We sell pet products under our own brand and have them made under contract. Owners who are out all day want to see, hear and play with their cat or small dog, so we need a ball-shaped companion robot that drives about the home, steered from a phone.

1. Volume is 60,000 a year. It is a mid-priced product: cost matters, but it must look finished, with no screws in sight.
2. It fits inside a 130 mm cube and weighs 600 g at most.
3. On hard floors it reaches 0.5 m/s and turns on the spot. It climbs a 12 degree ramp and crosses a square 10 mm door sill.
4. When a pet knocks it over, it comes upright without help.
5. It runs 5 hours on a charge at its rated draw of 3.6 W, and charges from USB-C within 5 hours.
6. It films at 1080 lines or better, by day and in the dark, notices a moving pet, carries speech both ways and has a call button on top.
7. It has a face with two lit eyes that can change colour.
8. It carries our existing 10 g toy wand on top. The wand ends in a head 4.2 mm across, on a neck that passes a 3 mm slot.
9. It records to a microSD card that the owner can reach.
10. Homes with pets are full of hair. The running gear must come off by hand, without tools, for cleaning.
11. It survives 100 N from a paw about 40 mm wide on its top, even if it all reaches the floor at one corner.
12. The maker is a plastics moulder with die-casting and small metal parts at hand. Moulds may have two side slides at most. Assembly is by hand at benches, with one size of screwdriver.

**Design reasoning**

**What the sill, the hair and the paw ask for**

At 580 g the robot weighs 5.7 N. A 12 degree ramp takes 5.7 × sin 12° = 1.2 N, or 0.59 N a side. The sill is harder. A wheel 20 mm across meets a 10 mm edge level with its axle and cannot climb it, so the running radius must be about twice the sill. Five hours at 3.6 W takes 18 Wh. Hair means that everything that turns belongs in one removable unit. Righting itself means a round body with its weight low.

**Tracks in a removable module**

Two large wheels on one axle line would be simplest, but the body then pitches whenever it speeds up or brakes, and the picture with it. Four driven wheels need a second gear path on each side. I choose a toothed belt over two wheels a side: one motor then drives both wheels. The axles are 41 mm apart and 20.5 mm above the floor.

Turning on the spot scrubs the belts. Nothing backs a belt between its wheels, so the weight rests at four corners, 41 mm apart lengthwise and 46 mm across. With a friction coefficient of 1, each side must push 2.85 × 41 / √(41² + 46²) = 1.9 N. At the belt's 19.4 mm bending radius that is 0.037 N m, three times what the ramp takes.

The module is 40 mm wide between the wheels and sits in a bay in the ball's underside. The wheel covers clear the bay's sides by 0.8 mm and the belts clear its ceiling by 1.5 mm.

**Fitting the gears under a low axle**

Two flat 030 motors end to end measure 37.2 mm without pinions, and the module is 37 mm wide inside. So they lie across it one behind the other. The left one drives the front wheel and the right one the rear wheel, and both trains use the same pieces.

The motor turns at 10,000 rpm unloaded. Two stages for a reduction of 30 would need a gear of about 55 teeth at module 0.5, nearly 14 mm in radius. The belly is only 10.3 mm below the axle. Three stages of 10 to 31 teeth give 29.8 with gears 8.1 mm in radius, which fit.

A quarter of the motor's 4 mN m stall torque can be held: 0.001 × 29.8 × 0.72 = 0.0215 N m at the wheel, nearly twice what the ramp takes. Turning needs more than that, in short spells. The driver's limit of 0.9 A gives 0.064 N m. That puts 8 N on the output gear's teeth, over a face 2.2 mm wide. The clusters are acetal, the output gear PA6 and the motor pinion brass. One wheel turn moves the belt 122 mm, so 280 rpm under load gives 0.57 m/s.

If the paw's 100 N lands on one wheel, the 3 mm part of its axle sees about 130 MPa. That rules out plastic axles this thin. The axles are hardened 420 steel in sintered bronze bushes, trapped between the module's base and lid.

**Weight low, shoulders round**

The module base is die-cast zinc with a 6 mm floor, hollowed under gears and motors. A plastic base would need a separate ballast block. The zinc does that job, carries the shafts and takes the motors' heat. It brings the centre of mass about 12 mm below the ball's centre, by estimate.

The wand works against this, and gears, motors and locks leave no room for more zinc in the base. So two zinc weights of 22 g each, cast in one mould, are glued into the bowl's hollows beside the bay. They lie 33.6 mm below the ball's centre and bring the centre of mass, without the wand, to nearly 14 mm below it.

The tracks must not prop the ball on its side. At mid-length a square belt edge would stand 1.9 mm outside the ball's 58 mm radius. Crowning the belt's outer shoulder brings that down to 0.6 mm.

**Power above the bay**

One 18650 cell would last half the time, so two of 3000 mAh lie side by side: 6000 mAh × 3.7 V = 22.2 Wh. Cells of 2500 mAh cost less, but their 18.5 Wh would last 5.1 hours when new and fall short once aged. The pack rests on the bay's ceiling, centred 12.4 mm ahead of the middle. This moves the weight forward and helps the robot tip over a sill. An ABS frame screws down over the pack and carries the main board, the processor's heat spreader and the USB-C board.

**Three shells and one dark ring**

Separate windows for camera, night lights and sensors would scatter seams over a white face. Instead one smoked polycarbonate ring, which passes infrared, forms the visor and the band behind. White PC-ABS makes the bowl below, the cap above and the nape panel under the cap's lip. Their outer walls are about 2 mm thick, the nape panel's 1.8 mm.

Drawn straight up, the visor's chin would be undercut by 2.8 mm. Its mould axis leans 13.5 degrees forward. Front and rear edges then lie only about 4.5 mm past the widest line, where the ball runs out into a one degree cone. The opal eye diffusers are laid in this mould and the visor is moulded round them.

The visor is trapped between bowl and cap by four screws driven upwards from inside the bay. With the module in place no screw shows.

**Off by hand, without a cable**

Two sprung bolts, one at each end of the module, catch in the bay's end walls. Six spring pins carry the motor currents and the reset line, so no cable crosses the joint. When the robot is lifted, each bolt carries about 3 N: half of the module's 2.2 N and of the pins' 3.6 N. A 15 degree wedge under each nose draws the module tight against the bay's roof. The spring's 2.6 N outweighs the 3 × tan 15° = 0.8 N that tries to push the bolt back. The card socket opens into the same bay.

**Processes at 60,000 a year**

Moulds pay for themselves at this volume, so nearly all plastic pieces are injection moulded, with draft on ribs and bosses. The wheel cover needs two slides, the bowl and visor one each. Axles are turned, milled, hardened and ground. The heat spreader is stamped, and foam pads are die-cut. Motors, camera, speaker, pack, bushes, pins and clips are bought. All 38 screws are 2 mm thread-forming ones, in three lengths.

**Leads, assembly and service**

Leads plug in, pin 1 to pin 1. Those to the inlet, button and motors have slack, so that their pieces can be plugged before they are seated.

The module is built first: gear trains meshed in a nest and set in the base, then locks, contact board, lid, wheels, belts and covers. The bowl takes weights, speaker, power board, pack, frame and main board. The face is built on the visor and the crown parts in the cap. The cap's screws close the ball, and the module clicks in last. To reach the pack, the owner's repairer removes the module, four screws, the cap, the visor, four more screws and the frame with its boards.

**Check against the brief**

1. Volume and looks: suited to moulding; no screws in sight. Gates on visible seams must be cut flush. Not costed: moulds, parts and assembly must be priced before release.
2. Size: met, 116 mm across and 111 mm high. Mass: 580 g as modelled, or 590 g with the wand on. That it keeps to 600 g isn't shown: the boards' LEDs, sensors and other small parts aren't in the model, and whatever they weigh beyond 10 g must be saved elsewhere.
3. Speed: 0.57 m/s worked out, to be tested. Turning: to be tested. On a floor with much grip it takes 0.037 N m, or 0.038 at 600 g, within the driver's 0.064 but above the 0.022 that the motor can hold, so a long spin may trip the motor's resettable fuse. The longest spin must be worked out from the fuse's trip time and set in the controller. Ramp: met on paper, 0.59 N a side, or 0.61 N at 600 g, against 1.1 N. Sill: to be tested, and the main doubt. The belt meets the edge 59 degrees from the vertical, so crossing depends on grip and speed. The bowl's skirts beside the tracks hang 5 mm above the floor and may touch. If the robot sticks there, the module needs a rail behind each belt's lower run, to hold the sill's edge below the skirts.
4. Righting: to be tested. The margin is small near 35 degrees of roll and 40 degrees nose down, so nothing heavy may be added high up. The wand does add weight there: 58 mm or more above the ball's centre, it would take at least 10 × 58 / (536 × 12) = 9% off the righting moment of a robot without the two weights in the bowl. They make up for a wand whose own centre of mass lies up to 44 × 33.6 / 10 = 148 mm above the ball's centre, or 90 mm above its top. A taller wand cuts into the margin, and only 10 g is left to the limit, so the test must be made with the wand on. The buyer has yet to say where the wand's centre of mass lies. Should the robot stay down, mass must move from the crown to the two weights in the bowl, which have room to grow upwards.
5. Running: to be tested. On paper it is 22.2 / 3.6 = 6.2 hours with a new pack. The 18 Wh needed is 81% of that, so an aged pack falls short once it has lost 19% of its capacity. How many charges the 5 hours must last is to be asked of the buyer. Charging: 6000 / 1500 = 4 hours plus the final taper, to be tested.
6. Camera: met by day, 1296 lines. There are places for four infrared LEDs and a motion sensor, and a microphone, speaker and top button are fitted. A plain infrared-cut filter would block the night lights, so the camera is bought with a dual-band filter that also lets their 850 nm infrared through, which may cost some colour accuracy by day. The visor passes 85% of that infrared on its way out. The night picture with that filter, the noticing of a moving pet and the sound are to be tested.
7. Eyes: to be tested, with 24 colour LEDs planned behind each.
8. Wand: fits, its 4.2 mm head through a 4.6 mm hole and its neck in a 3 mm slot; holding force to be tested.
9. Card: met, reached with the module out.
10. Cleaning: met, two bolts and no tools. Hair can still wind round the wheels.
11. Paw: the axle holds, at 130 MPa, or even twice that at the notch of its step, against a yield strength above 1000 MPa for hardened 420 steel; shells, lid, wheels and top switch are to be tested.
12. Maker: met, two slides at most and one screw diameter.

The six contacts leave no room for wheel encoders. A gyro holds the course and motor current reveals a stall, so distance travelled is only approximate.

design.py (build123d, millimetres) builds the pieces and their assembly, and ends with product, the parts list, where each made piece names the folder of its shop programs. Its other words: bodies: what moves as one, the first standing still; joins: how the copies of a body hold; joints: a tree, each at 0 in the pose drawn; couples: gears, screws, belts and cables; followers: pushed along until they touch; rolls: how it runs on the floor; springs: their two ends; cables: drawn only; order: each copy with the way it comes from, and how far; show: about six seconds of the product at work; along: threaded on before the wire is fixed; yearly: how many are made in a year; spec: the ratings, loads, sizes and flows of such a product; drives: what moves each axis; tools: tool points with their payload. Part 1 of 3:

FILE: design.py
"""Spherical pet camera robot on two tracks. The face looks along -y; +x is the robot's left."""
from functools import cache
from math import acos, cos, degrees, pi, radians, sin, sqrt, tan

from build123d import *


# ---------------------------------------------------------------- ball and seams
BALL_R, BALL_Z, WALL = 58, 52.5, 2
ROOM_R = BALL_R - WALL
DRAFT, CAST_DRAFT = 0.6, 1.5
CHIN_Z, CHIN_SLOPE, CHIN_BLEND = 56.4, 21.5, 30  # lower seam: height amidships, rise, radius into the band
BAND_LOW, BAND_TOP, BAND_BLEND = 61.5, 77.6, 10
NOTCH_Y, NOTCH_Z, NOTCH_R = -3.5, 71, 6  # the cap's point on each side
BROW_SLOPE, LIP_SLOPE = 41, 27.5
BAND_FROM = NOTCH_Y + (BAND_TOP - NOTCH_Z) / tan(radians(LIP_SLOPE))
TAIL_R, TAIL_FROM, LIP_REACH = 170, 3.5, 57.4  # the cap leaves the ball 3.5 degrees ahead of the crown
NAPE_PROFILE, NAPE_WALL, NAPE_FROM = ((52.4, 77), (51, 86), (55.8, 103)), 1.8, 11
NAPE_TAB_X, NAPE_TAB_Y, NAPE_TAB_Z, NAPE_TAB_T = 13, 42.5, 94, 1.6
VISOR_TILT = 13.5  # the visor leaves its mould, and the bowl, this far forward of upright
TONGUE_T, TONGUE_H, SEAM_PLAY = 1.15, 2.5, 0.15
BOWL_CONE_Z = 45  # above it the bowl's inside is a drafted cone
RIM_RIBS = (35, 80, 125, 158)  # degrees from the face, on both sides

# ---------------------------------------------------------------- face
CAMERA_UP, SENSOR_UP, STATUS_UP = 18, -0.5, 40
BEZEL_D, BEZEL_BACK, BEZEL_FRONT = 17.6, 55.2, 57.5
WINDOW_D, WINDOW_T, WINDOW_SEAT, APERTURE_D = 12.2, 0.7, 56.4, 10.4
SENSOR_D, SENSOR_RIM_D, SENSOR_RIM_T = 12.8, 14.6, 0.8
STATUS_D, STATUS_CONE = 1.6, 38  # the light's window widens inward
EYE_SIDE, EYE_UP, EYE_ROLL = 36.5, 17, 3
EYE_OUT, EYE_IN, EYE_GAP, EYE_CORNER = 16.4, 12.3, 3.6, 0.65
EYE_WEB, EYE_LAP, MASK_R, MASK_WALL = 1, 0.5, 17.9, 1.4  # the web that ties the arcs together, and the mask behind them
EYE_BOARD_R, EYE_BOARD_AT, EYE_SCREWS = 16.2, 47.5, ((0, 6.5), (0, -6.5))
EYE_LEDS, EYE_LED_R = 24, 14
CARRIER_W, CARRIER_H, CARRIER_AT, CARRIER_T = 27, 51, 45.5, 1.3
FACE_BOARD_W, FACE_BOARD_H, FACE_BOARD_AT = 30, 48, 43
CAMERA_SCREWS, FACE_SCREWS = ((10, 0), (-10, 0)), ((10.3, -20), (-10.3, -20))
CARRIER_FEET = ((9, 19), (-9, 19))
INFRARED_LEDS = ((10.3, -11.5), (-10.3, -11.5), (7.5, 12), (-7.5, 12))
LIGHT_SENSOR_AT, STATUS_LED_AT, PYRO_AT = (0, 12.3), (0, 18.2), (0, -16.5)
BAFFLE_D, BAFFLE_BORE = 6, 3.7  # a tube from the light sensor to the visor keeps the robot's own light off it
LENS_D, LENS_SHOULDER, LENS_FRONT, LENS_TUBE_D, CAMERA_EAR_T = 12, 55.3, 56.1, 14.4, 2  # M12 lens in a holder with holes 20 apart

# ---------------------------------------------------------------- crown and back
BUTTON_Y, BUTTON_D, BUTTON_PLAY, BUTTON_TRAVEL = -10, 14.4, 0.2, 0.25
BUTTON_BOARD_Z, BUTTON_SCREWS, BUTTON_LASH = 100, ((11.5, -8), (-11.5, -8)), 0.3
SWITCH_H, RESET_SWITCH_H, RESET_TRAVEL, RESET_LASH = 2.5, 1.6, 0.15, 0.4
MIC_Y, MIC_HOLE_D, MIC_HOLE_R, MIC_D, MIC_H = 7, 1, 1.4, 4, 1.5
BOOT_H, BOOT_SQUEEZE, BOOT_BORE = 3.5, 0.6, 3.7  # stretched over the microphone
KEY_FRONT, KEY_BACK, KEY_SLOT, KEY_D = 26.5, 35, 3, 4.6
WAND_Z, WAND_SCREW_X, WAND_WALL, WAND_ROOM = 100, 8.2, 1.3, 4.4
DETENT_D, DETENT_GAP, DETENT_BEHIND = 1.6, 3.5, 1.4  # two spring pins close behind the wand's 4.2 head and hold it with 4 N
WAND_Y = (KEY_FRONT + KEY_BACK) / 2
AERIAL_X, AERIAL_Y, AERIAL_Z, AERIAL_L, AERIAL_W = -17, 25, 94, 22, 7
USB_W, USB_H, USB_L, USB_MOUTH_Y = 8.94, 3.26, 7.35, 57.2  # USB Type-C receptacle, mouth 8.34 x 2.56; a plug's 12.35 x 6.5 grip clears the ball
GRILLE_UP, GRILLE_D, GRILLE_NECK_D, GRILLE_RINGS, GRILLE_PITCH, GRILLE_HOLE = -10, 24, 22.4, 5, 1.9, 1
GRILLE_SEAT, SPEAKER_D, SPEAKER_T, SPEAKER_AT = 55.7, 20, 4, 53.6
GASKET_BORE, GASKET_SHEET, GASKET_T = 13.8, 1, 0.7

# ---------------------------------------------------------------- bay
BAY_W, BAY_L, BAY_CORNER, BAY_WALL = 66.8, 87.6, 7, 1.8
ROOF_Z, ROOF_W, ROOF_L, STEP_Z = 31.5, 40.6, 83, 23  # a step in each end wall lets the core form the catch pockets
POCKET_Z, POCKET_R = 42.5, 16  # top of the track pockets
SPIGOTS, SPIGOT_D, SPIGOT_H = ((13, -8), (-13, -8)), 5.2, 2.3
CONTACT_W, CONTACT_L, CONTACT_H, CONTACT_PLAY, LEAD_IN = 12, 7.6, 4.3, 0.5, 0.7
CONTACT_PITCH, CONTACT_D = 2.54, 1.5  # six spring pins
CARD_WINDOW, CARD_AT = (-11, 18, 8, 24.5), (-4, 16.25)
CATCH_W, CATCH_Y = 11, 45.7  # depth of the catch pockets

# ---------------------------------------------------------------- inside the ball
PILOT_D, CLEAR_D, BOSS_D, WELL_D, WELL_BORE = 1.6, 2.3, 4.2, 7.2, 4.7  # for 2 mm thread-forming screws
COLUMN_X, COLUMN_YS, COLUMN_TOP, COLUMN_SEAT = 26.3, (10.5, 29), 92, 91
COLUMNS = [(s * COLUMN_X, y) for y in COLUMN_YS for s in (1, -1)]
PACK_L, PACK_W, PACK_T = 68, 37.2, 18.8  # two 18650 cells
PACK_Y = COLUMN_YS[0] - 4.3 - PACK_W / 2  # ahead of the columns: the robot's weight lies nearly 3 forward and tips it over a step
PACK_Z = POCKET_Z + BAY_WALL
PAD_L, PAD_W, PAD_SHEET, PAD_T = 56, 16, 2, 1.4  # foam, free and squeezed
WEIGHT_X, WEIGHT_Y, WEIGHT_LOW, WEIGHT_TOP = 35.5, 28, 11, 23  # 22 g on each side of the bay, against the wand's pull
DECK_Z, DECK_T, FOOT_Z = PACK_Z + PACK_T + PAD_T, 1.6, 51
STRAP_W, STRAP_Y, FOOT_L = 8, PACK_Y - PACK_W / 2 - 0.3, 7.2  # two straps of the frame reach down in front of the pack
FRONT_FEET, REAR_FEET = [(s * COLUMN_X, STRAP_Y - 4.4) for s in (1, -1)], [(s * 24, 39.2) for s in (1, -1)]
FRAME_SCREWS = FRONT_FEET + REAR_FEET
BOARD_T, THICK_BOARD_T = 1, 1.2
POWER_Z, POWER_W, POWER_FRONT, POWER_BACK = 34.3, 35, -50.4, 40
POWER_POSTS = ((10, -47.2), (-10, -47.2))
MAIN_Z, MAIN_W, MAIN_FRONT, MAIN_BACK = 71, 42, -21, 40
MAIN_SCREWS = ((17.5, -17.5), (-17.5, -17.5), (17.5, 36.5), (-17.5, 36.5))
CHIP_AT, CHIP_W, CHIP_T, THERMAL_SHEET, THERMAL_T = (0, 6), 9, 0.9, 2, 1.6  # the gap pad, free and squeezed
SPREADER_Z, SPREADER_T, SPREADER_W = MAIN_Z + THICK_BOARD_T + CHIP_T + THERMAL_T, 1, 22
SPREADER_X, SPREADER_Y, SPREADER_EAR = 25, 0, 5  # its two screws
INLET_Z, INLET_W, INLET_FRONT, INLET_BACK, INLET_CORNER = BAND_LOW - USB_H / 2 - BOARD_T, 24, 36, 55.4, 5
INLET_SCREWS = ((8.7, 44), (-8.7, 44))
AERIAL_SOCKET_AT = (-18, 26)
SERIES = {"SH": (1, 2, 2.9, 4.25, 6.3), "MF": (3, 3.65, 4.4, 9.9, 17.3), "DF": (0.25, 3.2, 3.8, 2.2, 3.3)}  # length a way, length beyond the ways, depth, height, height with plug
MAKES, PLUG_GRIP = {"SH": "JST SH", "MF": "Molex Micro-Fit 3.0", "DF": "Hirose DF12"}, 0.04
HEADERS = {  # board, series, ways, x, y, side, turn: every lead runs flat from pin 1 to pin 1
    "battery": ("power", "MF", 3, 7.6, 17, 1, 0), "link low": ("power", "SH", 14, -7.5, -30, 1, 0), "inlet low": ("power", "SH", 4, 0, 35.5, 1, 0),
    "inlet": ("inlet", "SH", 4, 0, 39.5, -1, 180), "link": ("main", "SH", 14, -10, -8.5, 1, 0), "face low": ("main", "SH", 8, 11, -8.5, 1, 0),
    "button low": ("main", "SH", 4, 10, 21.5, 1, 0), "speaker": ("main", "SH", 2, 10, 36, 1, 0), "camera": ("main", "DF", 20, 0, -16, 1, 0), "face": ("face", "SH", 8, 0, 15, -1, 180),
    "left eye low": ("face", "SH", 4, 10.2, 15, -1, 0), "right eye low": ("face", "SH", 4, -10.2, 15, -1, 180),
    "left eye": ("left eye", "SH", 4, -5.5, 0, -1, 0), "right eye": ("right eye", "SH", 4, -5.5, 0, -1, 0), "button": ("button", "SH", 4, 0, 0, -1, 180),
    "left motor": ("contact", "SH", 2, -4.7, 0, -1, 0), "right motor": ("contact", "SH", 2, 1.3, 0, -1, 0)}

# ---------------------------------------------------------------- drive module
AXLE_Y, AXLE_Z = 20.5, 20.5
MODULE_W, MODULE_L, MODULE_WALL, MODULE_CORNER = 40, 86.4, 1.5, 2.5
BELLY_Z, BELLY_FLAT, BELLY_END_Z = 10.2, 28, 14.2
FLOOR_T, WELL_PLAY = 6, 0.6  # the zinc base carries the shafts and cools the motors; its floor brings the weight 12 under the ball's centre, which rights it
FLOOR_Z = BELLY_Z + FLOOR_T
LID_L, LID_TOP = 82.2, ROOF_Z  # the locks draw the lid against the bay's roof
FRONT_BOSS_D, REAR_BOSS_D, BOSS_X = 12, 8.4, 22.3
MODULE_SCREWS = [(x, y) for y in (-34.5, 34.5) for x in (13, -13)]
LID_SLOT = 0.4  # the bosses set the lid across the module, and the bushes along it
TRACK_X, TRACK_IN, TRACK_OUT, TRACK_T = 25.5, 4.2, 3.3, 2  # the middle of the teeth, and the belt's edges from there
CROWN_W, CROWN_LAND = 4.5, 0.3  # the ball rolls back upright over the belt's crowned outer shoulder
TRACK_SHORT, PITCH_LINE = 1, 0.9  # 80 Shore A, this much short at each wheel: 2 % of stretch, 3 N a run; it bends about a line 0.9 from its inside
TOOTH_H, TOOTH_W, TOOTH_ROOT, TOOTH_TIP, WHEEL_TEETH, TRACK_TEETH = 1.2, 5.7, 2, 1.4, 30, 50
WHEEL_R, WHEEL_X, WHEEL_W, FLANGE_T, RIM_R = AXLE_Z - TRACK_T, 21.4, 7.1, 1.1, 15.5
DOME_D, DOME_H, COVER_HOLES, COVER_HOLE_D, COVER_HOLE_R = 8.2, 2.7, 10, 1.5, 16.7
SPOKES, HOOK_W, HOOK_T, HOOK_L, BARB = 5, 4, 0.8, 3.5, 0.35  # the cover has a hook between each two spokes
HOOK_BACK = ((RIM_R - 0.1, 0), (RIM_R - 0.15, 0.15 - HOOK_L), (RIM_R + BARB, -0.05 - HOOK_L))  # from the root to the barb
LOCK_Y, LOCK_WINDOW, KNOB_W, KNOB_L, KNOB_Z, LOCK_TRAVEL = 36, (11.8, 8.8), 6.1, 5.3, 13, 2
BOLT_Z, BOLT_T, BOLT_W, BOLT_BACK, BOLT_SHOULDER, NOSE_W, NOSE_Y = 18.45, 2, 12.2, 30, 41.2, 8, 45.1
RAMP_L, RAMP_H, NOSE_TOP, WEDGE_FROM, WEDGE = 2.3, 3.1, 22.5, 43, 15  # the nose's ramp, and the wedge under it, which locks itself
SPRING_D, SPRING_WIRE, SPRING_FREE, SPRING_SEAT = 3.6, 0.35, 8.8, 24.1  # 2.6 N shut, 4.4 N open
RESET_X, RESET_D, PLUNGER_X, PLUNGER_D, RESET_SWITCH_X = 9.8, 1.4, 9.2, 2.6, 9  # plunger and switch
PLUNGER_FLAT = 0.9  # from the axis; the stub of the gate stands on it, inside the guide's bore
PAD_BOARD_Z, PAD_BOARD_W, PAD_BOARD_L, PAD_BOARD_PINS = 26, 21.2, 7.8, ((-9.1, 0), (5.6, 0))

# gearing, three stages of 10 to 31
MODULE, PINION_TEETH, GEAR_TEETH, SHIFT, BACKLASH = 0.5, 10, 31, 0.3, 0.05
STAGE = GEAR_TEETH / PINION_TEETH
CENTRES = MODULE * (PINION_TEETH + GEAR_TEETH) / 2
GEAR_W, OUTPUT_W, CLUSTER_W, HUB_PROUD, PIN_D = 2, 2.2, 5, 0.2, 2
HUB_D, GATE_ROOM_D, GATE_ROOM = 6, 4.8, 0.7  # a cluster's hub runs on its outer ring; the stub of its gate turns in a recess of the rib
CLUSTERS = ((10.4, CENTRES - AXLE_Y), (13, 2 * CENTRES - AXLE_Y))  # inner face and y: slow, fast
PINS, PIN_BOSS_X = ((8.9, 10), (11.9, 8)), 20.9  # inner end and length
MOTOR_X, MOTOR_Y, MOTOR_L, MOTOR_D, MOTOR_FLATS, MOTOR_BOSS_D, MOTOR_SHAFT_D = 14, 3 * CENTRES - AXLE_Y, 18.6, 15.5, 12, 5, 1.5
CRADLE_PLAY = 0.3  # across the can's flats; its boss and its round back centre it
PINION_X, PINION_W, PINION_BORE = 15.6, 2.5, MOTOR_SHAFT_D - 0.02  # pressed on the plain shaft
STUB_D, AXLE_D, JOURNAL_D, AXLE_PLAY, FLAT_DEPTH = 4, 3, 2, 0.04, 0.5
CLIP_D, CLIP_OUT, CLIP_GROOVE, CLIP_LAND = 1.5, 4, 0.45, 0.8  # DIN 6799 1.5, on the journal
WHEEL_CLIP_D, WHEEL_CLIP_OUT, WHEEL_CLIP_GROOVE, WHEEL_CLIP_LAND = 2.3, 6, 0.65, 1.2  # DIN 6799 2.3, on the 3 mm tip; it covers the end of the wheel's hub
CLIP_X, SHOULDER_X, GEAR_SEAT_X, STUB_X, WHEEL_SEAT_X, WHEEL_CLIP_X = 3.15, 7.1, 12.6, 18.6, 23.1, 28
AXLE_X, AXLE_END_X = CLIP_X - CLIP_LAND, WHEEL_CLIP_X + WHEEL_CLIP_GROOVE + WHEEL_CLIP_LAND
OUTER_BUSH, INNER_BUSH = (4, 6, 4, 7.5, 0.6), (2, 4, 3, 5.5, 0.6)  # bore, outside, length, flange, its thickness
INNER_BUSH_X, ANVIL_X = 4.4, AXLE_X - 0.15  # the flange takes the clip's pull; a block between the axles' ends backs them when the wheels are pressed on

CENTRE = Vector(0, 0, BALL_Z)
LOW = (Align.CENTER, Align.CENTER, Align.MIN)
HIGH = (Align.CENTER, Align.CENTER, Align.MAX)
TURNS = (Rot(0, 0, 0), Rot(0, 0, 180))  # the right drive is the left one turned about


def way(side, up):
    """The direction so many degrees to the left of the face, and above the equator."""
    side, up = radians(side), radians(up)
    return Vector(sin(side) * cos(up), -cos(side) * cos(up), sin(up))


def radial(side, up, roll=0):
    """A frame at the ball's centre whose z points out through the shell."""
    return Plane(CENTRE, way(side + 90, 0), way(side, up)).location * Rot(0, 0, roll)


def across(x, y):
    """A frame on a shaft of the module, with z to the left."""
    return Pos(x, y, AXLE_Z) * Rot(0, 90, 0)


FACE, SENSOR, STATUS, GRILLE = radial(0, CAMERA_UP), radial(0, SENSOR_UP), radial(0, STATUS_UP), radial(180, GRILLE_UP)
EYES = (radial(EYE_SIDE, EYE_UP, -EYE_ROLL), radial(-EYE_SIDE, EYE_UP, 180 + EYE_ROLL))
SENSOR_NECK = SENSOR * Pos(0, 0, sqrt(BALL_R**2 - SENSOR_D**2 / 4)) * Rot(VISOR_TILT + SENSOR_UP, 0, 0)  # square to the visor's axis
VISOR_AXIS = radial(0, 90 - VISOR_TILT)
BOARDS = {"power": Pos(0, 0, POWER_Z), "main": Pos(0, 0, MAIN_Z), "inlet": Pos(0, 0, INLET_Z), "button": Pos(0, 0, BUTTON_BOARD_Z), "contact": Pos(0, 0, PAD_BOARD_Z),
          "face": FACE * Pos(0, 0, FACE_BOARD_AT), "left eye": EYES[0] * Pos(0, 0, EYE_BOARD_AT), "right eye": EYES[1] * Pos(0, 0, EYE_BOARD_AT)}


def on_board(board, x, y, side=1):
    """A frame on a board's top (1) or underside (-1), with z pointing away from it."""
    return BOARDS[board] * (Pos(x, y, THICK_BOARD_T if board in ("power", "main") else BOARD_T) if side > 0 else Pos(x, y, 0) * Rot(0, 180, 0))


def header_place(name):
    board, _, _, x, y, side, turn = HEADERS[name]
    return on_board(board, x, y, side) * Rot(0, 0, turn)


# ================================================================ bodies that several pieces are cut from
def ball(r, at=Pos(CENTRE)):
    return at * Solid.make_sphere(r)


def post(x, y, root, tip, d, draft=DRAFT):
    """A drafted round post, d across at its tip."""
    grown = d / 2 + abs(tip - root) * tan(radians(draft))
    return Solid.make_cone(grown, d / 2, abs(tip - root), Plane((x, y, root), (1, 0, 0), (0, 0, tip - root)))


def rib(x0, x1, y0, y1, root, tip, corner=0, draft=DRAFT):
    """A drafted rib or block, of these sizes at its tip."""
    grow = abs(tip - root) * tan(radians(draft))
    with BuildPart() as p:
        with BuildSketch(Plane(((x0 + x1) / 2, (y0 + y1) / 2, root), (1, 0, 0), (0, 0, tip - root))) as plan:
            Rectangle(abs(x1 - x0) + 2 * grow, abs(y1 - y0) + 2 * grow)
            if corner:
                fillet(plan.vertices(), corner + grow)
        extrude(amount=abs(tip - root), taper=draft)
    return p.part


def bore(x, y, z0, z1, d):
    return Solid.make_cylinder(d / 2, abs(z1 - z0), Plane((x, y, min(z0, z1))))


def pilot(x, y, mouth, floor, d=PILOT_D, draft=DRAFT):
    """The cored hole for a thread-forming screw, with its lead-in."""
    with BuildPart() as p:
        with BuildSketch(Plane.XZ):
            depth = abs(floor - mouth)
            Polygon((0, -0.1), (d / 2 + 0.4, -0.1), (d / 2 + 0.02, 0.3), (d / 2 + 0.02 - depth * tan(radians(draft)), depth), (0, depth), align=None)
        revolve(axis=Axis.Z)
    return Plane((x, y, mouth), (1, 0, 0), (0, 0, floor - mouth)).location * p.part


def side_cut(corners, blends):
    """A side view drawn right through the robot; blends: radius by corner number."""
    with BuildPart() as p:
        with BuildSketch(Plane.YZ) as view:
            Polygon(*corners, align=None)
            for k, r in blends.items():
                fillet(view.vertices().sort_by_distance((*corners[k], 0))[0], r)
        extrude(amount=80, both=True)
    return p.part


def chin_z(y):
    return min(CHIN_Z + y * tan(radians(CHIN_SLOPE)), BAND_LOW)


def brow_z(y):
    return NOTCH_Z + abs(y - NOTCH_Y) * tan(radians(BROW_SLOPE if y < NOTCH_Y else LIP_SLOPE))


def band_z(y):
    return BAND_TOP - (y - BAND_FROM) * tan(radians(DRAFT))


@cache
def under_visor():
    knee = (BAND_LOW - CHIN_Z) / tan(radians(CHIN_SLOPE))
    return side_cut([(-80, chin_z(-80)), (-80, -30), (80, -30), (80, BAND_LOW), (knee, BAND_LOW)], {4: CHIN_BLEND})


@cache
def over_visor():
    return side_cut([(-80, brow_z(-80)), (NOTCH_Y, NOTCH_Z), (BAND_FROM, BAND_TOP), (80, band_z(80)), (80, 150), (-80, 150)], {1: NOTCH_R, 2: BAND_BLEND})


@cache
def over_lip():
    return side_cut([(-80, brow_z(-80)), (NOTCH_Y, NOTCH_Z), (80, brow_z(80)), (80, 150), (-80, 150)], {1: NOTCH_R})


@cache
def visor_dome(r):
    """The ball about the visor's axis, running out into a cone of one degree past its widest line."""
    edge = Vector(r, 0).rotate(Axis.Z, 1)
    with BuildPart() as p:
        with BuildSketch(Plane.XZ):
            with BuildLine():
                RadiusArc((0, r), edge, r)
                Polyline(edge, (edge.X + 12 * tan(radians(1)), edge.Y - 12), (0, edge.Y - 12), (0, r))
            make_face()
        revolve(axis=Axis.Z)
    return VISOR_AXIS * p.part


@cache
def teardrop(inset=0):
    """The cap's body: the ball in front, drawn out behind on a large radius."""
    r, tail = BALL_R - inset, TAIL_R - inset
    out = Vector(-sin(radians(TAIL_FROM)), -cos(radians(TAIL_FROM)))
    end = out * (r - tail) + Vector(60, -sqrt(tail**2 - 60**2))
    with BuildPart() as p:
        with BuildSketch(Plane.YZ.shift_origin(CENTRE)):
            with BuildLine():
                RadiusArc((-r, 0), out * r, -r)
                RadiusArc(out * r, end, -tail)
                Polyline(end, (end.X, 0), (-r, 0))
            make_face()
        revolve(axis=Axis(CENTRE, (0, 1, 0)))
    return p.part


@cache
def nape_body(inset=0):
    low, waist, top = [(r - inset, z) for r, z in NAPE_PROFILE]
    with BuildPart() as p:
        with BuildSketch(Plane.XZ):
            with BuildLine():
                ThreePointArc(low, waist, top)
                Polyline(top, (top[0], 106), (0, 106), (0, 74), (low[0], 74), low)
            make_face()
        revolve(axis=Axis.Z)
    return p.part


@cache
def bay(wall=0):
    """The room of the drive module, grown by wall: two track pockets and the lower roof between them."""
    with BuildPart() as p:
        with BuildSketch(Plane.XY.offset(-7)):
            RectangleRounded(BAY_W + 2 * wall, BAY_L + 2 * wall, BAY_CORNER + wall)
        extrude(amount=57, taper=DRAFT)
        with BuildSketch(Plane.YZ) as side:
            Rectangle(BAY_L + 2 * wall, 2 * (POCKET_Z + wall))
            fillet(side.vertices().group_by(Axis.Y)[-1], POCKET_R + wall)
        extrude(amount=50, both=True, mode=Mode.INTERSECT)
        saddle = rib(wall - ROOF_W / 2, ROOF_W / 2 - wall, -60, 60, 55, STEP_Z + wall)
        add(saddle - rib(-30, 30, -ROOF_L / 2 - wall, ROOF_L / 2 + wall, 0, ROOF_Z + wall), mode=Mode.SUBTRACT)
    return p.part


def usb_opening(reach=BALL_R + 2):
    with BuildPart() as p:
        with BuildSketch(Plane.XZ.offset(-reach)):
            with Locations((0, BAND_LOW)):
                SlotOverall(USB_W + 0.5, USB_H + 0.5)
        extrude(amount=reach - 52)
    return p.part


def eye_arcs():
    """The split ring, as a prism through the visor's wall."""
    with BuildPart() as p:
        with BuildSketch(Plane.XY.offset(50)) as arcs:
            Circle(EYE_OUT)
            Circle(EYE_IN, mode=Mode.SUBTRACT)
            Rectangle(40, EYE_GAP, mode=Mode.SUBTRACT)
            fillet(arcs.vertices(), EYE_CORNER)
        extrude(amount=BALL_R + 1 - 50)
    return p.part


@cache
def eye_body():
    """The two arcs and the web behind them."""
    web = bore(0, 0, 50, BALL_R, 2 * (EYE_OUT + EYE_LAP)) - bore(0, 0, 50, BALL_R, 2 * (EYE_IN - EYE_LAP))
    return eye_arcs() + (web & ball(ROOM_R + EYE_WEB, Rot(0, 90, 0)))


def status_cone(play):
    flare = STATUS_D / 2 + play + (WALL + 0.5) * tan(radians(STATUS_CONE))
    return turned((0, ROOM_R - 0.5), (flare, ROOM_R - 0.5), (STATUS_D / 2 + play, BALL_R), (0, BALL_R))


def camera_window():
    return FACE * bore(0, 0, ROOM_R - 2, BALL_R + 1, BEZEL_D + 0.2)


def sensor_window(reach=4):
    return SENSOR_NECK * bore(0, 0, -5, reach, SENSOR_D + 0.2)


def status_window():
    return STATUS * (status_cone(0.05) + bore(0, 0, BALL_R - 0.1, BALL_R + 1, STATUS_D + 0.1))


def grille_seat(reach=BALL_R + 2):
    """The stepped hole for the speaker grille; its walls run straight back, its seat is square to the grille."""
    seat = Plane(GRILLE).offset(GRILLE_SEAT)
    with BuildPart() as p:
        with BuildSketch(Plane.XZ.offset(-reach)):
            with Locations((0, seat.origin.Z - 0.1)):
                Circle(GRILLE_D / 2 + 0.1)
        extrude(amount=reach - 50)
        split(bisect_by=seat)
        with BuildSketch(Plane.XZ.offset(-reach)):
            with Locations((0, seat.origin.Z + 0.1)):
                Circle(GRILLE_NECK_D / 2 + 0.15)
        extrude(amount=reach - 50)
    return p.part


def wedge_z(y):
    return BOLT_Z + (y - WEDGE_FROM) * tan(radians(WEDGE))


def under_wedge():
    return side_cut([(WEDGE_FROM, BOLT_Z), (WEDGE_FROM, 15), (50, 15), (50, wedge_z(50))], {})


def catch_pockets():
    """Their floors rise like the wedges under the lock bolts."""
    return [turn * (rib(-CATCH_W / 2, CATCH_W / 2, BAY_L / 2 - 0.3, CATCH_Y, STEP_Z + 3, BOLT_Z) - under_wedge()) for turn in TURNS]


# ================================================================ shell
def rim_rib(side):
    """A rib of the bowl whose tip stands inside the visor and centres it."""
    rim = chin_z(-(ROOM_R - 1) * cos(radians(side)))
    reach = sqrt((ROOM_R - SEAM_PLAY) ** 2 - max(abs(rim - BALL_Z), abs(rim + TONGUE_H - BALL_Z)) ** 2)
    with BuildPart() as p:
        add(rib(reach - 1.8, BALL_R, -0.5, 0.5, 25, rim + TONGUE_H))
        with Locations((reach, 0, rim - 0.8)):
            Box(5, 4, 5, align=(Align.MIN, Align.CENTER, Align.MIN), mode=Mode.SUBTRACT)
    return Rot(0, 0, side - 90) * p.part


def spigot(x, y):
    """Locates the drive module; its chamfer finds the hole in the lid."""
    with BuildPart() as p:
        add(post(x, y, ROOF_Z + BAY_WALL - 0.5, ROOF_Z - SPIGOT_H, SPIGOT_D))
        chamfer(p.edges().sort_by(Axis.Z)[0], LEAD_IN)
    return p.part


def make_bowl():
    waist = sqrt(ROOM_R**2 - (BALL_Z - BOWL_CONE_Z) ** 2)
    with BuildPart() as room:
        with BuildSketch(Plane.XZ):
            with BuildLine():
                RadiusArc((0, BALL_Z - ROOM_R), (waist, BOWL_CONE_Z), -ROOM_R)
                Polyline((waist, BOWL_CONE_Z), (waist + 25 * tan(radians(DRAFT)), BOWL_CONE_Z + 25), (0, BOWL_CONE_Z + 25), (0, BALL_Z - ROOM_R))
            make_face()
        revolve(axis=Axis.Z)
    with BuildPart() as inside:
        add(bay(BAY_WALL))
        add([post(x, y, 36, COLUMN_TOP, WELL_D) for x, y in COLUMNS])
        add([post(x, y, 34, FOOT_Z, BOSS_D) for x, y in FRAME_SCREWS])
        add([post(x, y, 15, POWER_Z, BOSS_D) for x, y in POWER_POSTS])
        add([post(x, y, ROOF_Z, POWER_Z, BOSS_D) for x, y in SPIGOTS])
        add([rib(-15, 15, y - 0.6, y + 0.6, ROOF_Z, POWER_Z) for y in (-33, -20, 28, 37)])  # rests for the power board
        add([rim_rib(s * side) for side in RIM_RIBS for s in (1, -1)])
        add(ball(BALL_R - 1), mode=Mode.INTERSECT)
    with BuildPart() as p:
        add(ball(BALL_R))
        add(under_visor(), mode=Mode.INTERSECT)
        add(room.part, mode=Mode.SUBTRACT)
        add(inside.part)
        add(bay(), mode=Mode.SUBTRACT)
        add([spigot(x, y) for x, y in SPIGOTS])
        for x, y in COLUMNS:  # screw wells, reached from the track pockets
            add([post(x, y, 38, COLUMN_SEAT - 1.8, WELL_BORE), bore(x, y, COLUMN_SEAT - 2, COLUMN_TOP, CLEAR_D), bore(x, y, COLUMN_SEAT, COLUMN_TOP, BOSS_D + 0.3)], mode=Mode.SUBTRACT)
        add([pilot(x, y, FOOT_Z, PACK_Z - (1.2 if y < 0 else 2.6)) for x, y in FRAME_SCREWS], mode=Mode.SUBTRACT)
        add([pilot(x, y, POWER_Z, 25) for x, y in POWER_POSTS], mode=Mode.SUBTRACT)
        add([pilot(x, y, POWER_Z, 28) for x, y in SPIGOTS], mode=Mode.SUBTRACT)
        with BuildSketch(Plane.XY.offset(ROOF_Z - 1)):  # windows for the contact block and the memory card
            RectangleRounded(CONTACT_W + 2 * CONTACT_PLAY, CONTACT_L + 2 * CONTACT_PLAY, 0.5)
            x0, x1, y0, y1 = CARD_WINDOW
            with Locations(((x0 + x1) / 2, (y0 + y1) / 2)):
                RectangleRounded(x1 - x0, y1 - y0, 1)
        extrude(amount=BAY_WALL + 1.5, mode=Mode.SUBTRACT)
        add(rib(-INLET_W / 2 - 0.3, INLET_W / 2 + 0.3, INLET_FRONT, INLET_BACK + 0.3, BAND_LOW + 1, INLET_Z - 0.3, INLET_CORNER + 0.3), mode=Mode.SUBTRACT)  # room for the inlet board
        add([*catch_pockets(), grille_seat(), usb_opening()], mode=Mode.SUBTRACT)
    return p.part


def make_weight():
    """Fills the foot of the bowl's hollow on the left of the bay; the right one is the same, turned about."""
    with BuildPart() as p:
        add(rib(WEIGHT_X, BALL_R, -WEIGHT_Y, WEIGHT_Y, WEIGHT_TOP, WEIGHT_LOW, draft=CAST_DRAFT))
        add(ball(ROOM_R, Pos(CENTRE) * Rot(0, 0, 180)), mode=Mode.INTERSECT)
    return p.part


def make_visor():
    tongue_r = ROOM_R - SEAM_PLAY
    with BuildPart() as tongue:  # stands inside the cap and the nape panel
        add(visor_dome(ROOM_R + 0.5))
        add(over_visor(), mode=Mode.SUBTRACT)
        add(visor_dome(tongue_r) - Pos(0, 0, TONGUE_H) * over_visor())
        add(visor_dome(tongue_r - TONGUE_T), mode=Mode.SUBTRACT)
        add(Pos(0, 0, -TONGUE_H) * over_visor(), mode=Mode.INTERSECT)
    with BuildPart() as p:
        add(visor_dome(BALL_R))
        add([visor_dome(ROOM_R), under_visor(), over_visor()], mode=Mode.SUBTRACT)
        add(tongue.part)
        add([usb_opening(), camera_window(), sensor_window(), status_window(), *(at * eye_body() for at in EYES)], mode=Mode.SUBTRACT)
    return p.part


def make_cap():
    board_top, wand_top = BUTTON_BOARD_Z + BOARD_T, WAND_Z + WAND_WALL
    bosses = [(x, y, COLUMN_SEAT) for x, y in COLUMNS] + [(x, y, board_top) for x, y in BUTTON_SCREWS]
    bosses += [(s * x, y, z) for x, y, z in ((WAND_SCREW_X, WAND_Y, wand_top), (NAPE_TAB_X, NAPE_TAB_Y, NAPE_TAB_Z)) for s in (1, -1)]
    with BuildPart() as inside:
        add([post(x, y, 112, z, BOSS_D) for x, y, z in bosses])
        add(post(0, MIC_Y, 112, board_top + BOOT_H - BOOT_SQUEEZE, 7) - post(0, MIC_Y, 100, 112, 4.8))  # sound duct
        add(rib(AERIAL_X - 1.4, AERIAL_X, AERIAL_Y - 12, AERIAL_Y + 12, 112, AERIAL_Z))  # carries the antenna
        add(teardrop(WALL / 2), mode=Mode.INTERSECT)
    with BuildPart() as p:
        add(teardrop())
        add(teardrop(WALL), mode=Mode.SUBTRACT)
        add(over_lip(), mode=Mode.INTERSECT)
        add(post(0, 0, 60, 112, 2 * LIP_REACH - 0.2), mode=Mode.INTERSECT)  # a land on the lip's tip
        add(inside.part)
        for x, y, z in bosses:
            ceiling = teardrop(WALL).find_intersection_points(Axis((x, y, z), (0, 0, 1)))
            add(pilot(x, y, z, max(at.Z for at, _ in ceiling) - 0.3), mode=Mode.SUBTRACT)
        with BuildSketch(Plane.XY.offset(104.8)):
            with Locations((0, BUTTON_Y)):
                Circle(BUTTON_D / 2 + BUTTON_PLAY)
            with Locations((0, MIC_Y)), PolarLocations(MIC_HOLE_R, 3, 90):
                Circle(MIC_HOLE_D / 2)
            SlotCenterPoint((0, WAND_Y), (0, KEY_FRONT), KEY_SLOT)  # keyhole for the toy wand
            with Locations((0, KEY_BACK)):
                Circle(KEY_D / 2)
        extrude(amount=8, mode=Mode.SUBTRACT)
        with Locations(radial(0, 90 - degrees(acos(sqrt(1 - (BUTTON_Y / BALL_R) ** 2)))) * Pos(0, 0, BALL_R - 1.2)):  # chamfer round the button
            Cone(BUTTON_D / 2 - 0.2, BUTTON_D / 2 + 1.8, 2, align=LOW, mode=Mode.SUBTRACT)
    return p.part


def make_nape_panel():
    with BuildPart() as tabs:
        with BuildSketch(Plane.XZ.offset(-56)):
            with Locations(*[(s * NAPE_TAB_X, NAPE_TAB_Z - NAPE_TAB_T / 2) for s in (1, -1)]):
                Rectangle(6.5, NAPE_TAB_T + 2 * (56 - NAPE_TAB_Y) * tan(radians(DRAFT)))
        extrude(amount=56 - NAPE_TAB_Y + 2.2, taper=DRAFT)
        with BuildSketch(Plane.XY.offset(NAPE_TAB_Z + 1)):
            with Locations(*[(s * NAPE_TAB_X, NAPE_TAB_Y - 2) for s in (1, -1)]):
                SlotCenterToCenter(4, CLEAR_D, rotation=90)
        extrude(amount=-4, mode=Mode.SUBTRACT)
        add(nape_body(NAPE_WALL / 2), mode=Mode.INTERSECT)
    with BuildPart() as p:
        add(nape_body())
        add(nape_body(NAPE_WALL), mode=Mode.SUBTRACT)
        add(side_cut([(NAPE_FROM, band_z(NAPE_FROM)), (80, band_z(80)), (80, brow_z(80)), (NAPE_FROM, brow_z(NAPE_FROM))], {}), mode=Mode.INTERSECT)
        add(tabs.part)
    return p.part


# ================================================================ face; the origin of these pieces is the ball's centre
def make_eye():
    """The visor is moulded round it, flush on both faces."""
    with BuildPart() as p:
        add(eye_body())
        add(ball(BALL_R, Rot(0, 90, 0)), mode=Mode.INTERSECT)
        add(ball(ROOM_R, Rot(0, 90, 0)), mode=Mode.SUBTRACT)
    return p.part


def make_eye_mask():
    """Lets the LEDs' light through to the arcs only, and carries their board."""
    seat = EYE_BOARD_AT + BOARD_T
    with BuildPart() as p:
        add(bore(0, 0, 50, BALL_R, 2 * MASK_R) & ball(ROOM_R, Rot(0, 90, 0)))
        add([ball(ROOM_R - MASK_WALL, Rot(0, 90, 0)), eye_arcs()], mode=Mode.SUBTRACT)
        add([post(x, y, ROOM_R - 1, seat, BOSS_D) for x, y in EYE_SCREWS])
        add([pilot(x, y, seat, seat + 5.8) for x, y in EYE_SCREWS], mode=Mode.SUBTRACT)
    return p.part


def make_bezel():
    seat_r = WINDOW_D / 2 + 0.15
    with BuildPart() as p:
        with BuildSketch(Plane.XZ):
            Polygon((LENS_D / 2 + 0.2, BEZEL_BACK), (BEZEL_D / 2 - 0.3, BEZEL_BACK), (BEZEL_D / 2, BEZEL_BACK + 0.3), (BEZEL_D / 2, BEZEL_FRONT - 0.2), (BEZEL_D / 2 - 0.2, BEZEL_FRONT),
                    (seat_r + 0.7, BEZEL_FRONT), (seat_r, BEZEL_FRONT - 0.4), (seat_r, WINDOW_SEAT), (APERTURE_D / 2, WINDOW_SEAT), (APERTURE_D / 2, LENS_SHOULDER + 0.4), (LENS_D / 2 + 0.2, LENS_SHOULDER + 0.2), align=None)
        revolve(axis=Axis.Z)
    return p.part


def make_light_pipe():
    with BuildPart() as p:
        add([status_cone(0), post(0, 0, ROOM_R - 0.5, 49.3, 2.2)])
        add(bore(0, 0, ROOM_R - 1.2, ROOM_R - 0.5, 2 * p.part.bounding_box().max.X))  # the collar
    return p.part


def make_face_carrier():
    front, board = CARRIER_AT + CARRIER_T, FACE_BOARD_AT + BOARD_T
    duct_y = -17.4
    with BuildPart() as feet:  # welded to the visor
        add([post(x, y, front, ROOM_R, BOSS_D) for x, y in (*CAMERA_SCREWS, *FACE_SCREWS, *CARRIER_FEET)])
        add([post(0, 0, front, ROOM_R, BEZEL_D + 1.2), post(*LIGHT_SENSOR_AT, front, ROOM_R, BAFFLE_D)])
        add(rib(-2.2, 2.2, BEZEL_D / 2 - 1, LIGHT_SENSOR_AT[1], front, ROOM_R))  # joins the two tubes
        add(ball(ROOM_R, Rot(0, 90, 0)), mode=Mode.INTERSECT)
    with BuildPart() as p:
        with BuildSketch(Plane.XY.offset(CARRIER_AT)):
            with Locations((0, -1.5)):
                RectangleRounded(CARRIER_W, CARRIER_H, 4)
        extrude(amount=CARRIER_T)
        add(feet.part)
        add(post(0, duct_y, front, ROOM_R, 14.6) & ball(ROOM_R - SENSOR_RIM_T, Rot(0, 90, 0)))  # holds the sensor lens in
        add(rib(-8, 8, duct_y + 7.35, duct_y + 8.85, ROOM_R + 1, front), mode=Mode.SUBTRACT)  # parts the duct from the lens tube
        add([post(x, y, CARRIER_AT, board, BOSS_D) for x, y in (*CAMERA_SCREWS, *FACE_SCREWS, *CARRIER_FEET)])
        add(post(*LIGHT_SENSOR_AT, CARRIER_AT, board, BAFFLE_D))
        add(post(*LIGHT_SENSOR_AT, BALL_R, board - 0.1, BAFFLE_BORE), mode=Mode.SUBTRACT)
        add(bore(0, 0, BEZEL_BACK, BALL_R, BEZEL_D + 0.2), mode=Mode.SUBTRACT)
        add([post(0, 0, BALL_R, front, LENS_TUBE_D), post(0, duct_y, BALL_R, front, 12.2)], mode=Mode.SUBTRACT)
        add([pilot(x, y, board, ROOM_R) for x, y in (*CAMERA_SCREWS, *FACE_SCREWS, *CARRIER_FEET)], mode=Mode.SUBTRACT)
        with BuildSketch(Plane.XY.offset(CARRIER_AT)):
            Circle(LENS_D / 2 + 0.15)
            with Locations(PYRO_AT):
                Circle(4)
            with Locations(*INFRARED_LEDS):
                RectangleRounded(4, 4.8, 0.8)
            with Locations((0, STATUS_LED_AT[1] + 0.5)):
                Circle(1.9)
        extrude(amount=CARRIER_T, mode=Mode.SUBTRACT)
    return p.part


def make_speaker_grille():
    seat = SPEAKER_AT + GASKET_T
    with BuildPart() as p:
        add([bore(0, 0, GRILLE_SEAT, 60, GRILLE_D), post(0, 0, 56, SPEAKER_AT - 2, GRILLE_NECK_D - 0.1)])
        add(ball(BALL_R, Rot(0, 90, 0)), mode=Mode.INTERSECT)
        add(bore(0, 0, 50, seat, SPEAKER_D + 0.2), mode=Mode.SUBTRACT)
        add(bore(0, 0, 50, 60, 2 * (GRILLE_RINGS - 0.5) * GRILLE_PITCH) & ball(BALL_R - 1.4, Rot(0, 90, 0)), mode=Mode.SUBTRACT)
        with BuildSketch(Plane.XY.offset(seat)):
            Circle(GRILLE_HOLE / 2)
            for ring in range(1, GRILLE_RINGS):
                with PolarLocations(ring * GRILLE_PITCH, 6 * ring):
                    Circle(GRILLE_HOLE / 2)
        extrude(amount=5, mode=Mode.SUBTRACT)
        with BuildSketch(Plane.XY.offset(56)):  # the outer ring is blind, over the gasket
            with PolarLocations(GRILLE_RINGS * GRILLE_PITCH + 0.3, 6 * GRILLE_RINGS):
                Circle(GRILLE_HOLE / 2)
        extrude(amount=3, mode=Mode.SUBTRACT)
    return p.part


# ================================================================ crown
def make_button():
    switch_top = BUTTON_BOARD_Z + BOARD_T + SWITCH_H
    crown = Pos(CENTRE) * Rot(90, 0, 0)
    with BuildPart() as p:
        add(bore(0, BUTTON_Y, 100, 112, BUTTON_D) & ball(BALL_R, crown))
        add(bore(0, BUTTON_Y, 100, 112, BUTTON_D + 2.6) & ball(ROOM_R - BUTTON_LASH, crown))  # the flange is clear of the cap, so that the switch is never held down
        add(ball(ROOM_R - BUTTON_LASH - 1, crown), mode=Mode.SUBTRACT)
        add(bore(0, BUTTON_Y, 100, 112, BUTTON_D - 2.6) & ball(BALL_R - 1.4, crown), mode=Mode.SUBTRACT)
        add(post(0, BUTTON_Y, 108.8, switch_top, 2.2))
        with Locations((0, BUTTON_Y, BALL_Z + sqrt(BALL_R**2 - BUTTON_Y**2) + 1.5)):  # the dot under the fingertip
            Sphere(1.8, mode=Mode.SUBTRACT)
    return p.part


def make_wand_socket():
    floor, side = WAND_Z + WAND_WALL, WAND_ROOM + WAND_WALL
    with BuildPart() as p:
        add(rib(-side, side, KEY_FRONT - 2.7 - WAND_WALL, KEY_BACK + 3.1 + WAND_WALL, WAND_Z, 110, 2.5))
        add(teardrop(WALL), mode=Mode.INTERSECT)
        with BuildSketch(Plane.XY.offset(WAND_Z)):
            with Locations((0, WAND_Y)):
                SlotCenterToCenter(2 * WAND_SCREW_X, 5.4)
                with GridLocations(2 * WAND_SCREW_X, 0, 2, 1):
                    Circle(CLEAR_D / 2, mode=Mode.SUBTRACT)
        extrude(amount=WAND_WALL)
        add(rib(-WAND_ROOM, WAND_ROOM, KEY_FRONT - 2.7, KEY_BACK + 3.1, 111, floor, 1.2), mode=Mode.SUBTRACT)
        add([post(s * (DETENT_GAP + DETENT_D) / 2, KEY_FRONT + DETENT_BEHIND, floor, 112, DETENT_D - 0.1) & teardrop(WALL + 0.3) for s in (1, -1)])
    return p.part


def make_microphone_boot():
    with BuildPart() as p:
        with BuildSketch(Plane.XZ):
            Polygon((BOOT_BORE / 2, 0), (3.5, 0), (3.5, BOOT_H), (1.5, BOOT_H), (1.5, MIC_H), (BOOT_BORE / 2, MIC_H), align=None)
        revolve(axis=Axis.Z)
    return p.part


# ================================================================ frame and cooling
def frame_strap(x):
    """Stops the pack in front, and ends in a foot that is screwed to the bowl."""
    lean, foot = (DECK_Z - FOOT_Z) * tan(radians(DRAFT)), FOOT_Z + DECK_T
    with BuildPart() as p:
        add(side_cut([(STRAP_Y, DECK_Z), (STRAP_Y - DECK_T, DECK_Z), (STRAP_Y - DECK_T - lean, foot), (STRAP_Y - FOOT_L, foot), (STRAP_Y - FOOT_L, FOOT_Z), (STRAP_Y - lean, FOOT_Z)], {2: 0.6, 5: 1.5}))
        add(rib(x - STRAP_W / 2 + lean, x + STRAP_W / 2 - lean, STRAP_Y - FOOT_L + 0.1, STRAP_Y + 5, DECK_Z, FOOT_Z, 2), mode=Mode.INTERSECT)
    return p.part


def make_frame():
    top, inner, outer, front = DECK_Z + DECK_T, COLUMN_X - STRAP_W / 2, COLUMN_X + STRAP_W / 2, STRAP_Y - DECK_T
    spreader = [(s * SPREADER_X, SPREADER_Y) for s in (1, -1)]
    with BuildPart() as p:
        with BuildSketch(Plane.XY.offset(DECK_Z)) as deck:
            with BuildLine():
                half = Polyline((0, MAIN_FRONT), (inner, MAIN_FRONT), (inner, front), (outer, front), (outer, -27), (36.5, -23), (36.5, 0), (33, 8), (33, 33), (27.5, 44), (13, 44), (11.5, 47.5), (0, 47.5))
                mirror(half, Plane.YZ)
            make_face()
            fillet([v for v in deck.vertices() if abs(v.X) > 1 and v.Y > STRAP_Y], 2)
            with Locations(*COLUMNS):
                Circle(WELL_D / 2 + 0.45, mode=Mode.SUBTRACT)
            with Locations((0, 12), (0, 29)):  # air passes the deck
                RectangleRounded(20, 7, 2, mode=Mode.SUBTRACT)
        extrude(amount=DECK_T)
        add([frame_strap(x) for x, _ in FRONT_FEET] + [post(x, y, DECK_Z, FOOT_Z, WELL_D) for x, y in REAR_FEET])
        add([rib(s * (PACK_L / 2 + 0.4), s * (PACK_L / 2 + 2), PACK_Y - 9, PACK_Y + 9, DECK_Z, 52) for s in (1, -1)])  # end stops of the pack
        add([rib(-31, 31, y - 0.55, y + 0.55, top, top + 2.5) for y in (-10, sum(COLUMN_YS) / 2)])
        add([rib(x - 0.55, x + 0.55, MAIN_SCREWS[0][1], MAIN_SCREWS[2][1], top, top + 2.5) for x, _ in MAIN_SCREWS[:2]])
        add([post(x, y, top, MAIN_Z, BOSS_D) for x, y in MAIN_SCREWS] + [post(x, y, top, SPREADER_Z, BOSS_D) for x, y in spreader])
        add([post(x, y, DECK_Z, INLET_Z + BOARD_T, BOSS_D) for x, y in INLET_SCREWS])
        add([post(x, y, top + 1, FOOT_Z + DECK_T, WELL_BORE) for x, y in REAR_FEET], mode=Mode.SUBTRACT)
        add([bore(x, y, FOOT_Z, FOOT_Z + DECK_T, CLEAR_D) for x, y in FRAME_SCREWS], mode=Mode.SUBTRACT)
        add([pilot(x, y, MAIN_Z, DECK_Z + 1) for x, y in MAIN_SCREWS] + [pilot(x, y, SPREADER_Z, DECK_Z + 1.2) for x, y in spreader], mode=Mode.SUBTRACT)
        add([pilot(x, y, INLET_Z + BOARD_T, top - 1) for x, y in INLET_SCREWS], mode=Mode.SUBTRACT)
    return p.part


def spreader_corners():
    """The left half of the plate over the processor, with its ear."""
    front, back, ear = SPREADER_Y - SPREADER_EAR, SPREADER_Y - SPREADER_EAR + SPREADER_W, SPREADER_Y + SPREADER_EAR
    return [(SPREADER_X + 4, front), (SPREADER_X + 4, ear), (MAIN_W / 2, ear), (MAIN_W / 2, back)]


def make_heat_spreader():
    with BuildPart() as p:
        with BuildSketch() as plan:
            Polygon(*spreader_corners(), *((-x, y) for x, y in reversed(spreader_corners())), align=None)
            fillet(plan.vertices(), 2)
            with Locations((0, SPREADER_Y)), GridLocations(2 * SPREADER_X, 0, 2, 1):
                Circle(CLEAR_D / 2, mode=Mode.SUBTRACT)
        extrude(amount=SPREADER_T)
    return p.part


def make_pad(w, l, t):
    with BuildPart() as p:
        with BuildSketch():
            RectangleRounded(w, l, 1)
        extrude(amount=t)
    return p.part


def make_ring(outside, inside, t):
    with BuildPart() as p:
        with BuildSketch():
            Circle(outside / 2)
            Circle(inside / 2, mode=Mode.SUBTRACT)
        extrude(amount=t)
    return p.part


def make_thermal_pad():
    return make_pad(CHIP_W, CHIP_W, THERMAL_SHEET)


def make_battery_pad():
    return make_pad(PAD_L, PAD_W, PAD_SHEET)

def make_speaker_gasket():
    return make_ring(SPEAKER_D, GASKET_BORE, GASKET_SHEET)


# ================================================================ drive module
@cache
def tub(inset=0):
    """The module base's body up to the shafts' plane; its belly sweeps up at both ends."""
    half, z = MODULE_L / 2, BELLY_Z + inset
    r = ((half - BELLY_FLAT) ** 2 + (BELLY_END_Z - BELLY_Z) ** 2) / (2 * (BELLY_END_Z - BELLY_Z)) - inset
    end = (half + 2, z + r - sqrt(r**2 - (half + 2 - BELLY_FLAT) ** 2))
    with BuildPart() as p:
        with BuildSketch(Plane.XY.offset(AXLE_Z)):
            RectangleRounded(MODULE_W - 2 * inset, MODULE_L - 2 * inset, MODULE_CORNER - inset)
        extrude(amount=-AXLE_Z + 8, taper=CAST_DRAFT)
        with BuildSketch(Plane.YZ):
            with BuildLine():
                Line((-BELLY_FLAT, z), (BELLY_FLAT, z))
                RadiusArc((BELLY_FLAT, z), end, -r)
                Polyline(end, (end[0], 25), (-end[0], 25), (-end[0], end[1]))
                RadiusArc((-end[0], end[1]), (-BELLY_FLAT, z), -r)
            make_face()
        extrude(amount=MODULE_W, both=True, mode=Mode.INTERSECT)
    return p.part


def shaft_room(y, x0, x1, d):
    return across(x0, y) * Solid.make_cylinder(d / 2, x1 - x0)


def gear_ribs(root, draft=DRAFT):
    """The ribs that carry the shafts, motors and locks; base and lid meet at their tips."""
    (slow_x, slow_y), (fast_x, fast_y) = CLUSTERS
    near = MOTOR_Y - MOTOR_FLATS / 2
    plans = [(INNER_BUSH_X, INNER_BUSH_X + 2.2, y - 3.7, y + 3.7) for y in (AXLE_Y, -AXLE_Y)]
    plans += [(slow_x - 2.35, slow_x - 0.15, slow_y - 1.85, slow_y + 1.85), (slow_x + CLUSTER_W + 0.2, 19, slow_y - 1.85, slow_y + 1.85)]
    plans += [(fast_x - 1.95, fast_x - 0.15, fast_y - 2.2, fast_y + 2.2)]
    plans += [(MOTOR_X + 0.2, MOTOR_X + 1.3, near + 0.2, near + MOTOR_FLATS - 0.2)]
    plans += [(x, x + 1.1, near + (0.3 if root > AXLE_Z else -1.2), near + MOTOR_FLATS + 1.2) for x in (-0.6, 9)]
    plans += [(-3.1, 3.1, SPRING_SEAT - 1.2, SPRING_SEAT)] + [(s * 2.05, s * 3.1, SPRING_SEAT - 0.6, BOLT_BACK - LOCK_TRAVEL) for s in (1, -1)]
    back = MOTOR_X - MOTOR_L - 0.15
    stop = rib(back - 1.1, back, MOTOR_Y - 2.5, MOTOR_Y + 2.5, root, AXLE_Z + (3 if root > AXLE_Z else -3), draft=draft)  # behind the can
    return [turn * piece for piece in (*(rib(*plan, root, AXLE_Z, draft=draft) for plan in plans), stop) for turn in TURNS]


def gear_seats():
    """Half of each of these lies in the base, and half in the lid."""
    with BuildPart() as can:
        with BuildSketch(Plane.XY.offset(-MOTOR_L)):
            Circle(MOTOR_D / 2)
            Rectangle(MOTOR_D + 1, MOTOR_FLATS + CRADLE_PLAY, mode=Mode.INTERSECT)
        extrude(amount=MOTOR_L)
    seats = [across(MOTOR_X, MOTOR_Y) * can.part, shaft_room(MOTOR_Y, MOTOR_X - 1, MOTOR_X + 1.6, MOTOR_BOSS_D)]
    seats += [shaft_room(y, x - 0.05, x + length + 0.05, PIN_D) for (_, y), (x, length) in zip(CLUSTERS, PINS)]
    hub_end, slow_y = CLUSTERS[0][0] + CLUSTER_W, CLUSTERS[0][1]
    seats += [shaft_room(slow_y, hub_end, hub_end + GATE_ROOM, GATE_ROOM_D)]
    for y in (AXLE_Y, -AXLE_Y):
        seats += [shaft_room(y, 4, 7, INNER_BUSH[1]), shaft_room(y, 18, 24, OUTER_BUSH[1])]
    return [turn * seat for seat in seats for turn in TURNS]


def gear_wells():
    """The hollows of the base's floor under the large gears and the motors."""
    (slow_x, slow_y), (fast_x, fast_y) = CLUSTERS
    gear_r, side = MODULE * (GEAR_TEETH / 2 + 1 - SHIFT) + WELL_PLAY, MODULE_W / 2 - MODULE_WALL
    wells = []
    for y, x0, x1, r in ((-AXLE_Y, GEAR_SEAT_X - 3.3, GEAR_SEAT_X + 1, gear_r), (slow_y, slow_x + 1.8, slow_x + CLUSTER_W + 0.15, gear_r), (fast_y, fast_x + 2, side, gear_r),
                         (MOTOR_Y, MOTOR_X - MOTOR_L - 0.22, MOTOR_X + 0.3, MOTOR_D / 2 + 0.2)):
        lean = r * tan(radians(CAST_DRAFT))
        wells.append(across(0, y) * turned((0, x0), (r, x0 + lean), (r, x1 - lean), (0, x1)))
    return [turn * well for well in wells for turn in TURNS]


def axle_bosses(keep):
    """The half hubs on the module's sides: two reach into the wheels and keep hair off the axles, the third takes a gear's pin."""
    with BuildPart() as p:
        for y, d in ((-AXLE_Y, FRONT_BOSS_D), (AXLE_Y, REAR_BOSS_D)):
            with BuildSketch(Plane.XY.offset(AXLE_Z)):
                Polygon((19.2, y), (BOSS_X, y), (BOSS_X, y + 3.8), (BOSS_X - 0.3, y + d / 2), (19.2, y + d / 2), align=None)
            revolve(axis=Axis((0, y, AXLE_Z), (1, 0, 0)))
        add(shaft_room(CLUSTERS[1][1], 19.2, PIN_BOSS_X, PIN_D + 2.4))
        mirror(about=Plane.YZ)
        split(bisect_by=Plane.XY.offset(AXLE_Z), keep=keep)
    return p.part


def lock_well(wall, root, tip):
    with BuildPart() as p:
        with BuildSketch(Plane.XY.offset(root)):
            with Locations((0, LOCK_Y)):
                SlotOverall(LOCK_WINDOW[0] + 2 * wall, LOCK_WINDOW[1] + 2 * wall)
        extrude(amount=tip - root, taper=CAST_DRAFT)
    return p.part


def make_module_base():
    root, rail, plunger_foot = FLOOR_Z - 0.5, BOLT_Z - 0.25, BELLY_Z + MODULE_WALL
    with BuildPart() as room:
        add(tub(MODULE_WALL))
        split(bisect_by=Plane.XY.offset(FLOOR_Z))
    with BuildPart() as inside:
        add(gear_ribs(BELLY_Z + MODULE_WALL, CAST_DRAFT))
        add([post(x, y, root, AXLE_Z + 0.6, BOSS_D, CAST_DRAFT) for x, y in MODULE_SCREWS])
        for x, y in PAD_BOARD_PINS:
            add([post(x, y, root, PAD_BOARD_Z, 2.4, CAST_DRAFT), post(x, y, PAD_BOARD_Z, PAD_BOARD_Z + 1.4, 1.45, CAST_DRAFT)])
        add(post(PLUNGER_X, 0, root, AXLE_Z - 1.5, PLUNGER_D + 2.6, CAST_DRAFT))
        for turn in TURNS:
            add(turn * rib(-ANVIL_X, ANVIL_X, AXLE_Y - 1.1, AXLE_Y + 1.1, root, AXLE_Z + 1.2, draft=CAST_DRAFT))
            add(turn * rib(-BOLT_W / 2 - 0.8, BOLT_W / 2 + 0.8, BOLT_BACK, MODULE_L / 2 - 1, root, rail, draft=CAST_DRAFT))  # the bolt slides on it
            add([turn * rib(s * (BOLT_W / 2 + 0.25), s * (BOLT_W / 2 + 1.45), BOLT_BACK - 2, MODULE_L / 2 - 1, root, AXLE_Z, draft=CAST_DRAFT) for s in (1, -1)])
            add(turn * rib(-2.5, 2.5, SPRING_SEAT - 0.6, BOLT_BACK + 1, root, BOLT_Z + (BOLT_T - SPRING_D) / 2 - 0.1, draft=CAST_DRAFT))
        add(tub(MODULE_WALL / 2) + Pos(0, 0, AXLE_Z) * Box(MODULE_W - 4, MODULE_L - 4, 10, align=LOW, mode=Mode.PRIVATE), mode=Mode.INTERSECT)
    with BuildPart() as p:
        add(tub())
        add([room.part, *gear_wells()], mode=Mode.SUBTRACT)
        add([inside.part, axle_bosses(Keep.BOTTOM)])
        add(gear_seats(), mode=Mode.SUBTRACT)
        for turn in TURNS:
            add(turn * lock_well(0, BELLY_Z - 1, rail + 1), mode=Mode.SUBTRACT)
            add(turn * rib(-NOSE_W / 2 - 0.2, NOSE_W / 2 + 0.2, BOLT_SHOULDER - 0.5, NOSE_Y, AXLE_Z + 1, rail, draft=CAST_DRAFT), mode=Mode.SUBTRACT)
        add([pilot(x, y, AXLE_Z + 0.6, AXLE_Z - 6.2, PILOT_D + 0.1, 1) for x, y in MODULE_SCREWS], mode=Mode.SUBTRACT)
        add([post(PLUNGER_X, 0, AXLE_Z + 1, plunger_foot, PLUNGER_D + 0.2, CAST_DRAFT), bore(RESET_X, 0, BELLY_Z, plunger_foot, RESET_D)], mode=Mode.SUBTRACT)
    return p.part
